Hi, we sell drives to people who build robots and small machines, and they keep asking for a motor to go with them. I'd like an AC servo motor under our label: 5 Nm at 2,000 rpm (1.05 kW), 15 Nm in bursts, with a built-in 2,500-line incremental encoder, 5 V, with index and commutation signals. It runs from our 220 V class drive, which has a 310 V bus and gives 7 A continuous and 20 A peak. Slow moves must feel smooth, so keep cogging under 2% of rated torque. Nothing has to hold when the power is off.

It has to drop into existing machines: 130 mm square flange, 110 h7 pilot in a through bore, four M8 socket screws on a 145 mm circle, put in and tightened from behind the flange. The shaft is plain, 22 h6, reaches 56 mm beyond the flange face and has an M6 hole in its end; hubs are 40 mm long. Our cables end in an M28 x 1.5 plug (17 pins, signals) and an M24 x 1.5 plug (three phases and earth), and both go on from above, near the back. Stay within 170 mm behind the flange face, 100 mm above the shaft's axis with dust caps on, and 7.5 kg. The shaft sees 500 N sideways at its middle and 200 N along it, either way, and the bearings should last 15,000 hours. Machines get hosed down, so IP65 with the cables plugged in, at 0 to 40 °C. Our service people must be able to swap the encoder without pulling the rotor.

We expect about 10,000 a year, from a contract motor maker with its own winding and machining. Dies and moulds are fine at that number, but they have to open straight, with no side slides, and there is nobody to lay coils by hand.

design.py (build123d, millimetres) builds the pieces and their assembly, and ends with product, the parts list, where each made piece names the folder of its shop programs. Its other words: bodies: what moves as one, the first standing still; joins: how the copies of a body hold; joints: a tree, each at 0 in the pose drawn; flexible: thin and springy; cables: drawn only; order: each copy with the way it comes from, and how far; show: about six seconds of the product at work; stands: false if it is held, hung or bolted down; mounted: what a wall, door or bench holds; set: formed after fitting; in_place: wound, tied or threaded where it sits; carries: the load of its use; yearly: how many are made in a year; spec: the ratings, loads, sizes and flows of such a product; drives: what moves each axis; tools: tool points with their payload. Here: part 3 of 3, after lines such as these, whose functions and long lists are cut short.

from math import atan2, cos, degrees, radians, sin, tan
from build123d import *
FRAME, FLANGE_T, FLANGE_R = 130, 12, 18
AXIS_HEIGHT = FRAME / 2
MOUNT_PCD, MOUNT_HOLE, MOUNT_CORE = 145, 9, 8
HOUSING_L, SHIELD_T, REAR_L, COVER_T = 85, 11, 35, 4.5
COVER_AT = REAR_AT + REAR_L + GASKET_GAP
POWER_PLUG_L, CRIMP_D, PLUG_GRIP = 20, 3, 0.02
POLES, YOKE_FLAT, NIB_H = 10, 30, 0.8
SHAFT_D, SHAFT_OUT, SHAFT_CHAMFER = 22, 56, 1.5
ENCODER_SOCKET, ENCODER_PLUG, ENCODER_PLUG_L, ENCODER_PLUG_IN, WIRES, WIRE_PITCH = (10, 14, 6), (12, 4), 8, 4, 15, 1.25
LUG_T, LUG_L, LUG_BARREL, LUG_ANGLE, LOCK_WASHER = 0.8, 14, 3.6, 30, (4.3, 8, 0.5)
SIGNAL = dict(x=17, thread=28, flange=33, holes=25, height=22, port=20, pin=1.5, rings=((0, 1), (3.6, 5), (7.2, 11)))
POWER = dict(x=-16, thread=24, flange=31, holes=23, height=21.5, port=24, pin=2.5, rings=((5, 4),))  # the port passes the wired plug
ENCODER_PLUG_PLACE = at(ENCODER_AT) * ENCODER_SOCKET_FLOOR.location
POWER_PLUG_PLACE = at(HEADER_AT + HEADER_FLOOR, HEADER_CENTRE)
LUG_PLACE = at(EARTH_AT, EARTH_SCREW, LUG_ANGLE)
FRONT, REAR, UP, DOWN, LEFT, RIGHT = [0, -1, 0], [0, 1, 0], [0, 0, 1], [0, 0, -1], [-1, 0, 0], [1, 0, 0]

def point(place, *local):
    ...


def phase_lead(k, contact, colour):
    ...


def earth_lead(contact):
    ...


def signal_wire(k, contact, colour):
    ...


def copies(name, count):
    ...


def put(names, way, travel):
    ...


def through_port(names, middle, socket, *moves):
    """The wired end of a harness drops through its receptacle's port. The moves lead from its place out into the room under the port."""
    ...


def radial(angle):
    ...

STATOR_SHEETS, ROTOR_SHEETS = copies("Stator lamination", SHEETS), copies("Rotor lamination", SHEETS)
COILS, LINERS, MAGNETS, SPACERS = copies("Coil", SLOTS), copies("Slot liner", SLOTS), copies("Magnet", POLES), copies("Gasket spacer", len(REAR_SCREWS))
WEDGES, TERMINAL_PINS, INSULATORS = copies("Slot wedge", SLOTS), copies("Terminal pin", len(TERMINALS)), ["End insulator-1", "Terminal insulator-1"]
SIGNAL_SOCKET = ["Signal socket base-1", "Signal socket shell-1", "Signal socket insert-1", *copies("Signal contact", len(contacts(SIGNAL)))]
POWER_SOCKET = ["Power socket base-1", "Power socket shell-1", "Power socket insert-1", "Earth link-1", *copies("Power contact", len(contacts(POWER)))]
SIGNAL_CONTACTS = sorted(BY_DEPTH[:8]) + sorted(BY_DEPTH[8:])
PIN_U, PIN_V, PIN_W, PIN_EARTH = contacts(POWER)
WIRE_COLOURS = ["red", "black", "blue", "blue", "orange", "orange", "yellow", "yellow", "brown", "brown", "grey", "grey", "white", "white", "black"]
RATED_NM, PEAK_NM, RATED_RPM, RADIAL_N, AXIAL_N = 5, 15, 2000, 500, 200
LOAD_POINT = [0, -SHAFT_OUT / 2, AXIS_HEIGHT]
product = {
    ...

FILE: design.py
    "joints": [{"name": "shaft", "type": "hinge", "on": "stator", "moves": "rotor", "at": [0, 0, AXIS_HEIGHT], "axis": FRONT}],
    # 72 turns a coil, two branches a phase: 57 V at 1,000 rpm, 0.94 Nm an ampere
    "drives": [{"joint": "shaft", "by": ["Coil-1", "Magnet-1"], "rated": RATED_NM, "peak": PEAK_NM, "speed": RATED_RPM * 6, "brake": False}],
    "tools": [{"on": "Shaft-1", "at": LOAD_POINT, "payload_kg": RADIAL_N / 10}],
    # Rails, both from the drive in its own cabinet, which has the fuses, the overload trip and the contactor that the emergency stop opens:
    #   phases U, V, W from a 310 V bus, 5.5 A rated and 16.5 A peak: power receptacle (25 A), three 1.5 mm2 leads,
    #     power plug and header (19 A), the board's planes, the terminal pins, the twelve coils, star point on the board
    #   earth: the power receptacle's earth pin, which is linked to its barrel; 1.5 mm2 lead, lug under the earth screw of the rear shield
    #   5 V, 0.2 A: signal receptacle, two wires, encoder plug; A, B, Z, U, V and W come back on six pairs, and one wire is the screen
    "cables": [
        phase_lead(0, PIN_U, "red"), phase_lead(1, PIN_V, "white"), phase_lead(2, PIN_W, "black"), earth_lead(PIN_EARTH),
        *[signal_wire(k, contact, colour) for k, (contact, colour) in enumerate(zip(SIGNAL_CONTACTS, WIRE_COLOURS))],
    ],
    "order": [
        {"group": "terminals", "steps": [{"put": ["Terminal insulator-1"]}, put(TERMINAL_PINS, REAR, 10)]},
        {"group": "board", "steps": [{"put": ["Stator board-1"]}, put(["Stator header-1", *copies("Header pin", 3)], REAR, 20)]},
        # the sheets of both cores are stacked in their dies
        {"group": "wound stator", "steps": [
            {"put": STATOR_SHEETS[:1]}, *[put(sheet, REAR, 10) for sheet in STATOR_SHEETS[1:]],
            put(LINERS, REAR, 60), put("End insulator-1", FRONT, 20), put("@terminals", REAR, 20),
            {"put": COILS, "in_place": "wound"}, put(WEDGES, FRONT, 65), put("@board", REAR, 20)]},
        {"group": "rotor core", "steps": [{"put": ROTOR_SHEETS[:1]}, *[put(sheet, REAR, 10) for sheet in ROTOR_SHEETS[1:]]]},
        {"group": "front end", "steps": [{"put": ["Front shield-1"]}, put("Shaft seal-1", REAR, 35), put("O-ring-1", REAR, 20)]},
        {"group": "rotor", "steps": [
            {"put": ["Shaft-1"]}, put("Balance ring-1", REAR, 100), put("@rotor core", REAR, 100), put("Balance ring-2", REAR, 50),
            *[put(magnet, radial(k * 360 / POLES), 20) for k, magnet in enumerate(MAGNETS)],
            {"put": ["Magnet band-1"], "in_place": "wound"},
            put(["Rear bearing inner-1", "Rear bearing outer-1"], REAR, 45), put("Bearing retainer-1", FRONT, 95),
            put(["Front bearing inner-1", "Front bearing outer-1"], FRONT, 90), put("Circlip-1", FRONT, 75),
            # the seal goes on back first, over a fitting sleeve
            put("@front end", FRONT, 90), put(copies("Sealing ring", 3), FRONT, 15), put(copies("Retainer screw", 3), FRONT, 40)]},
        {"group": "rear end", "steps": [
            {"put": ["Rear shield-1"]}, put("O-ring-2", FRONT, 15), put("Header grommet-1", REAR, 20),
            put(["Dowel-3", "Dowel-4"], REAR, 20), put("Wave washer-1", FRONT, 25), put("Shim-1", FRONT, 25), put("Creep ring-1", FRONT, 15)]},
        {"group": "encoder", "steps": [
            {"put": [f"Encoder {part}-1" for part in ("body", "hub", "disc", "board", "cap")]},
            put("Encoder tether-1", FRONT, 15), put(copies("Encoder screw", 2), FRONT, 15)]},
        {"group": "gasket", "steps": [{"put": ["Housing gasket-1"]}, put(SPACERS, REAR, 5)]},
        {"group": "earth screw", "steps": [{"put": ["Earth screw-1"]}, put("Lock washer-1", FRONT, 15)]},
        {"put": ["Stator housing-1"]}, put("Dowel-1", FRONT, 15), put("Dowel-2", REAR, 15),
        put("@wound stator", REAR, 80),
        put("@rear end", REAR, 35), put(copies("Shield screw", 4), REAR, 35),
        put("@rotor", FRONT, 125), put(copies("Flange screw", 8), FRONT, 35),
        put("@encoder", REAR, 25), put(copies("Tether screw", 2), REAR, 40),
        # phasing: direct current holds the rotor, the hub is turned by its flats to the edge of the U track, and is held there while its screw is tightened
        put("Hub screw-1", REAR, 35),
        put("@gasket", REAR, 45), put("Rear housing-1", REAR, 45), put(copies("Housing screw", 4), REAR, 50),
        # both receptacles come wired: their lug and plugs go in first, through gasket and port
        put(["Signal gasket-1", "Power gasket-1"], UP, 10),
        through_port(["Earth lug-1"], point(LUG_PLACE, LUG_L / 3, 0, LUG_BARREL / 2), POWER, [0, 14, 0]), put("@earth screw", REAR, 45),
        through_port(["Power plug-1", *copies("Plug contact", 3)], point(POWER_PLUG_PLACE, 0, 0, POWER_PLUG_L / 2), POWER, [0, 13, 0], [0, 0, 15]),
        through_port(["Encoder plug-1"], point(ENCODER_PLUG_PLACE, 0, 0, ENCODER_PLUG_L / 2), SIGNAL, [-8, 0, 0], [0, 0, 25]),
        put(SIGNAL_SOCKET, UP, 25), put(POWER_SOCKET, UP, 25), put(copies("Socket screw", 8), UP, 35),
        put("Cover gasket-1", REAR, 10), put("Rear cover-1", REAR, 15), put(copies("Cover screw", 4), REAR, 20),
        put(["Rating label-1", "Sticker-1"], UP, 10), put("Power cap-1", UP, 20), put("Signal cap-1", UP, 20),
    ],
    "show": [{"move": {"shaft": 90}, "seconds": 0.8}, {"move": {"shaft": 180}, "seconds": 0.8}, {"move": {"shaft": -180}, "seconds": 1.4},
             {"move": {"shaft": 1440}, "seconds": 3, "steady": True}],
    "stands": False,
    "mounted": ["Front shield-1"],
    "carries": [{"on": ["Shaft-1"], "newtons": RADIAL_N}],
    # the volts are the drive's class, for the motor never hangs on the mains; IP65 holds with both cable plugs mated
    "spec": {"size": [FRAME, SHAFT_OUT + COVER_AT + COVER_T, None], "grams": 6500, "volts": 220, "watts": 1050, "ip": 65,
             "mates": [["Front shield-1", f"PCD {MOUNT_PCD}"], ["Shaft-1", "M6"]],
             "loads": [{"on": "Shaft-1", "newtons": RADIAL_N, "way": DOWN, "at": LOAD_POINT}, {"on": "Shaft-1", "newtons": AXIAL_N, "way": REAR, "at": LOAD_POINT},
                       {"joint": "shaft", "newton_metres": PEAK_NM}]},
}
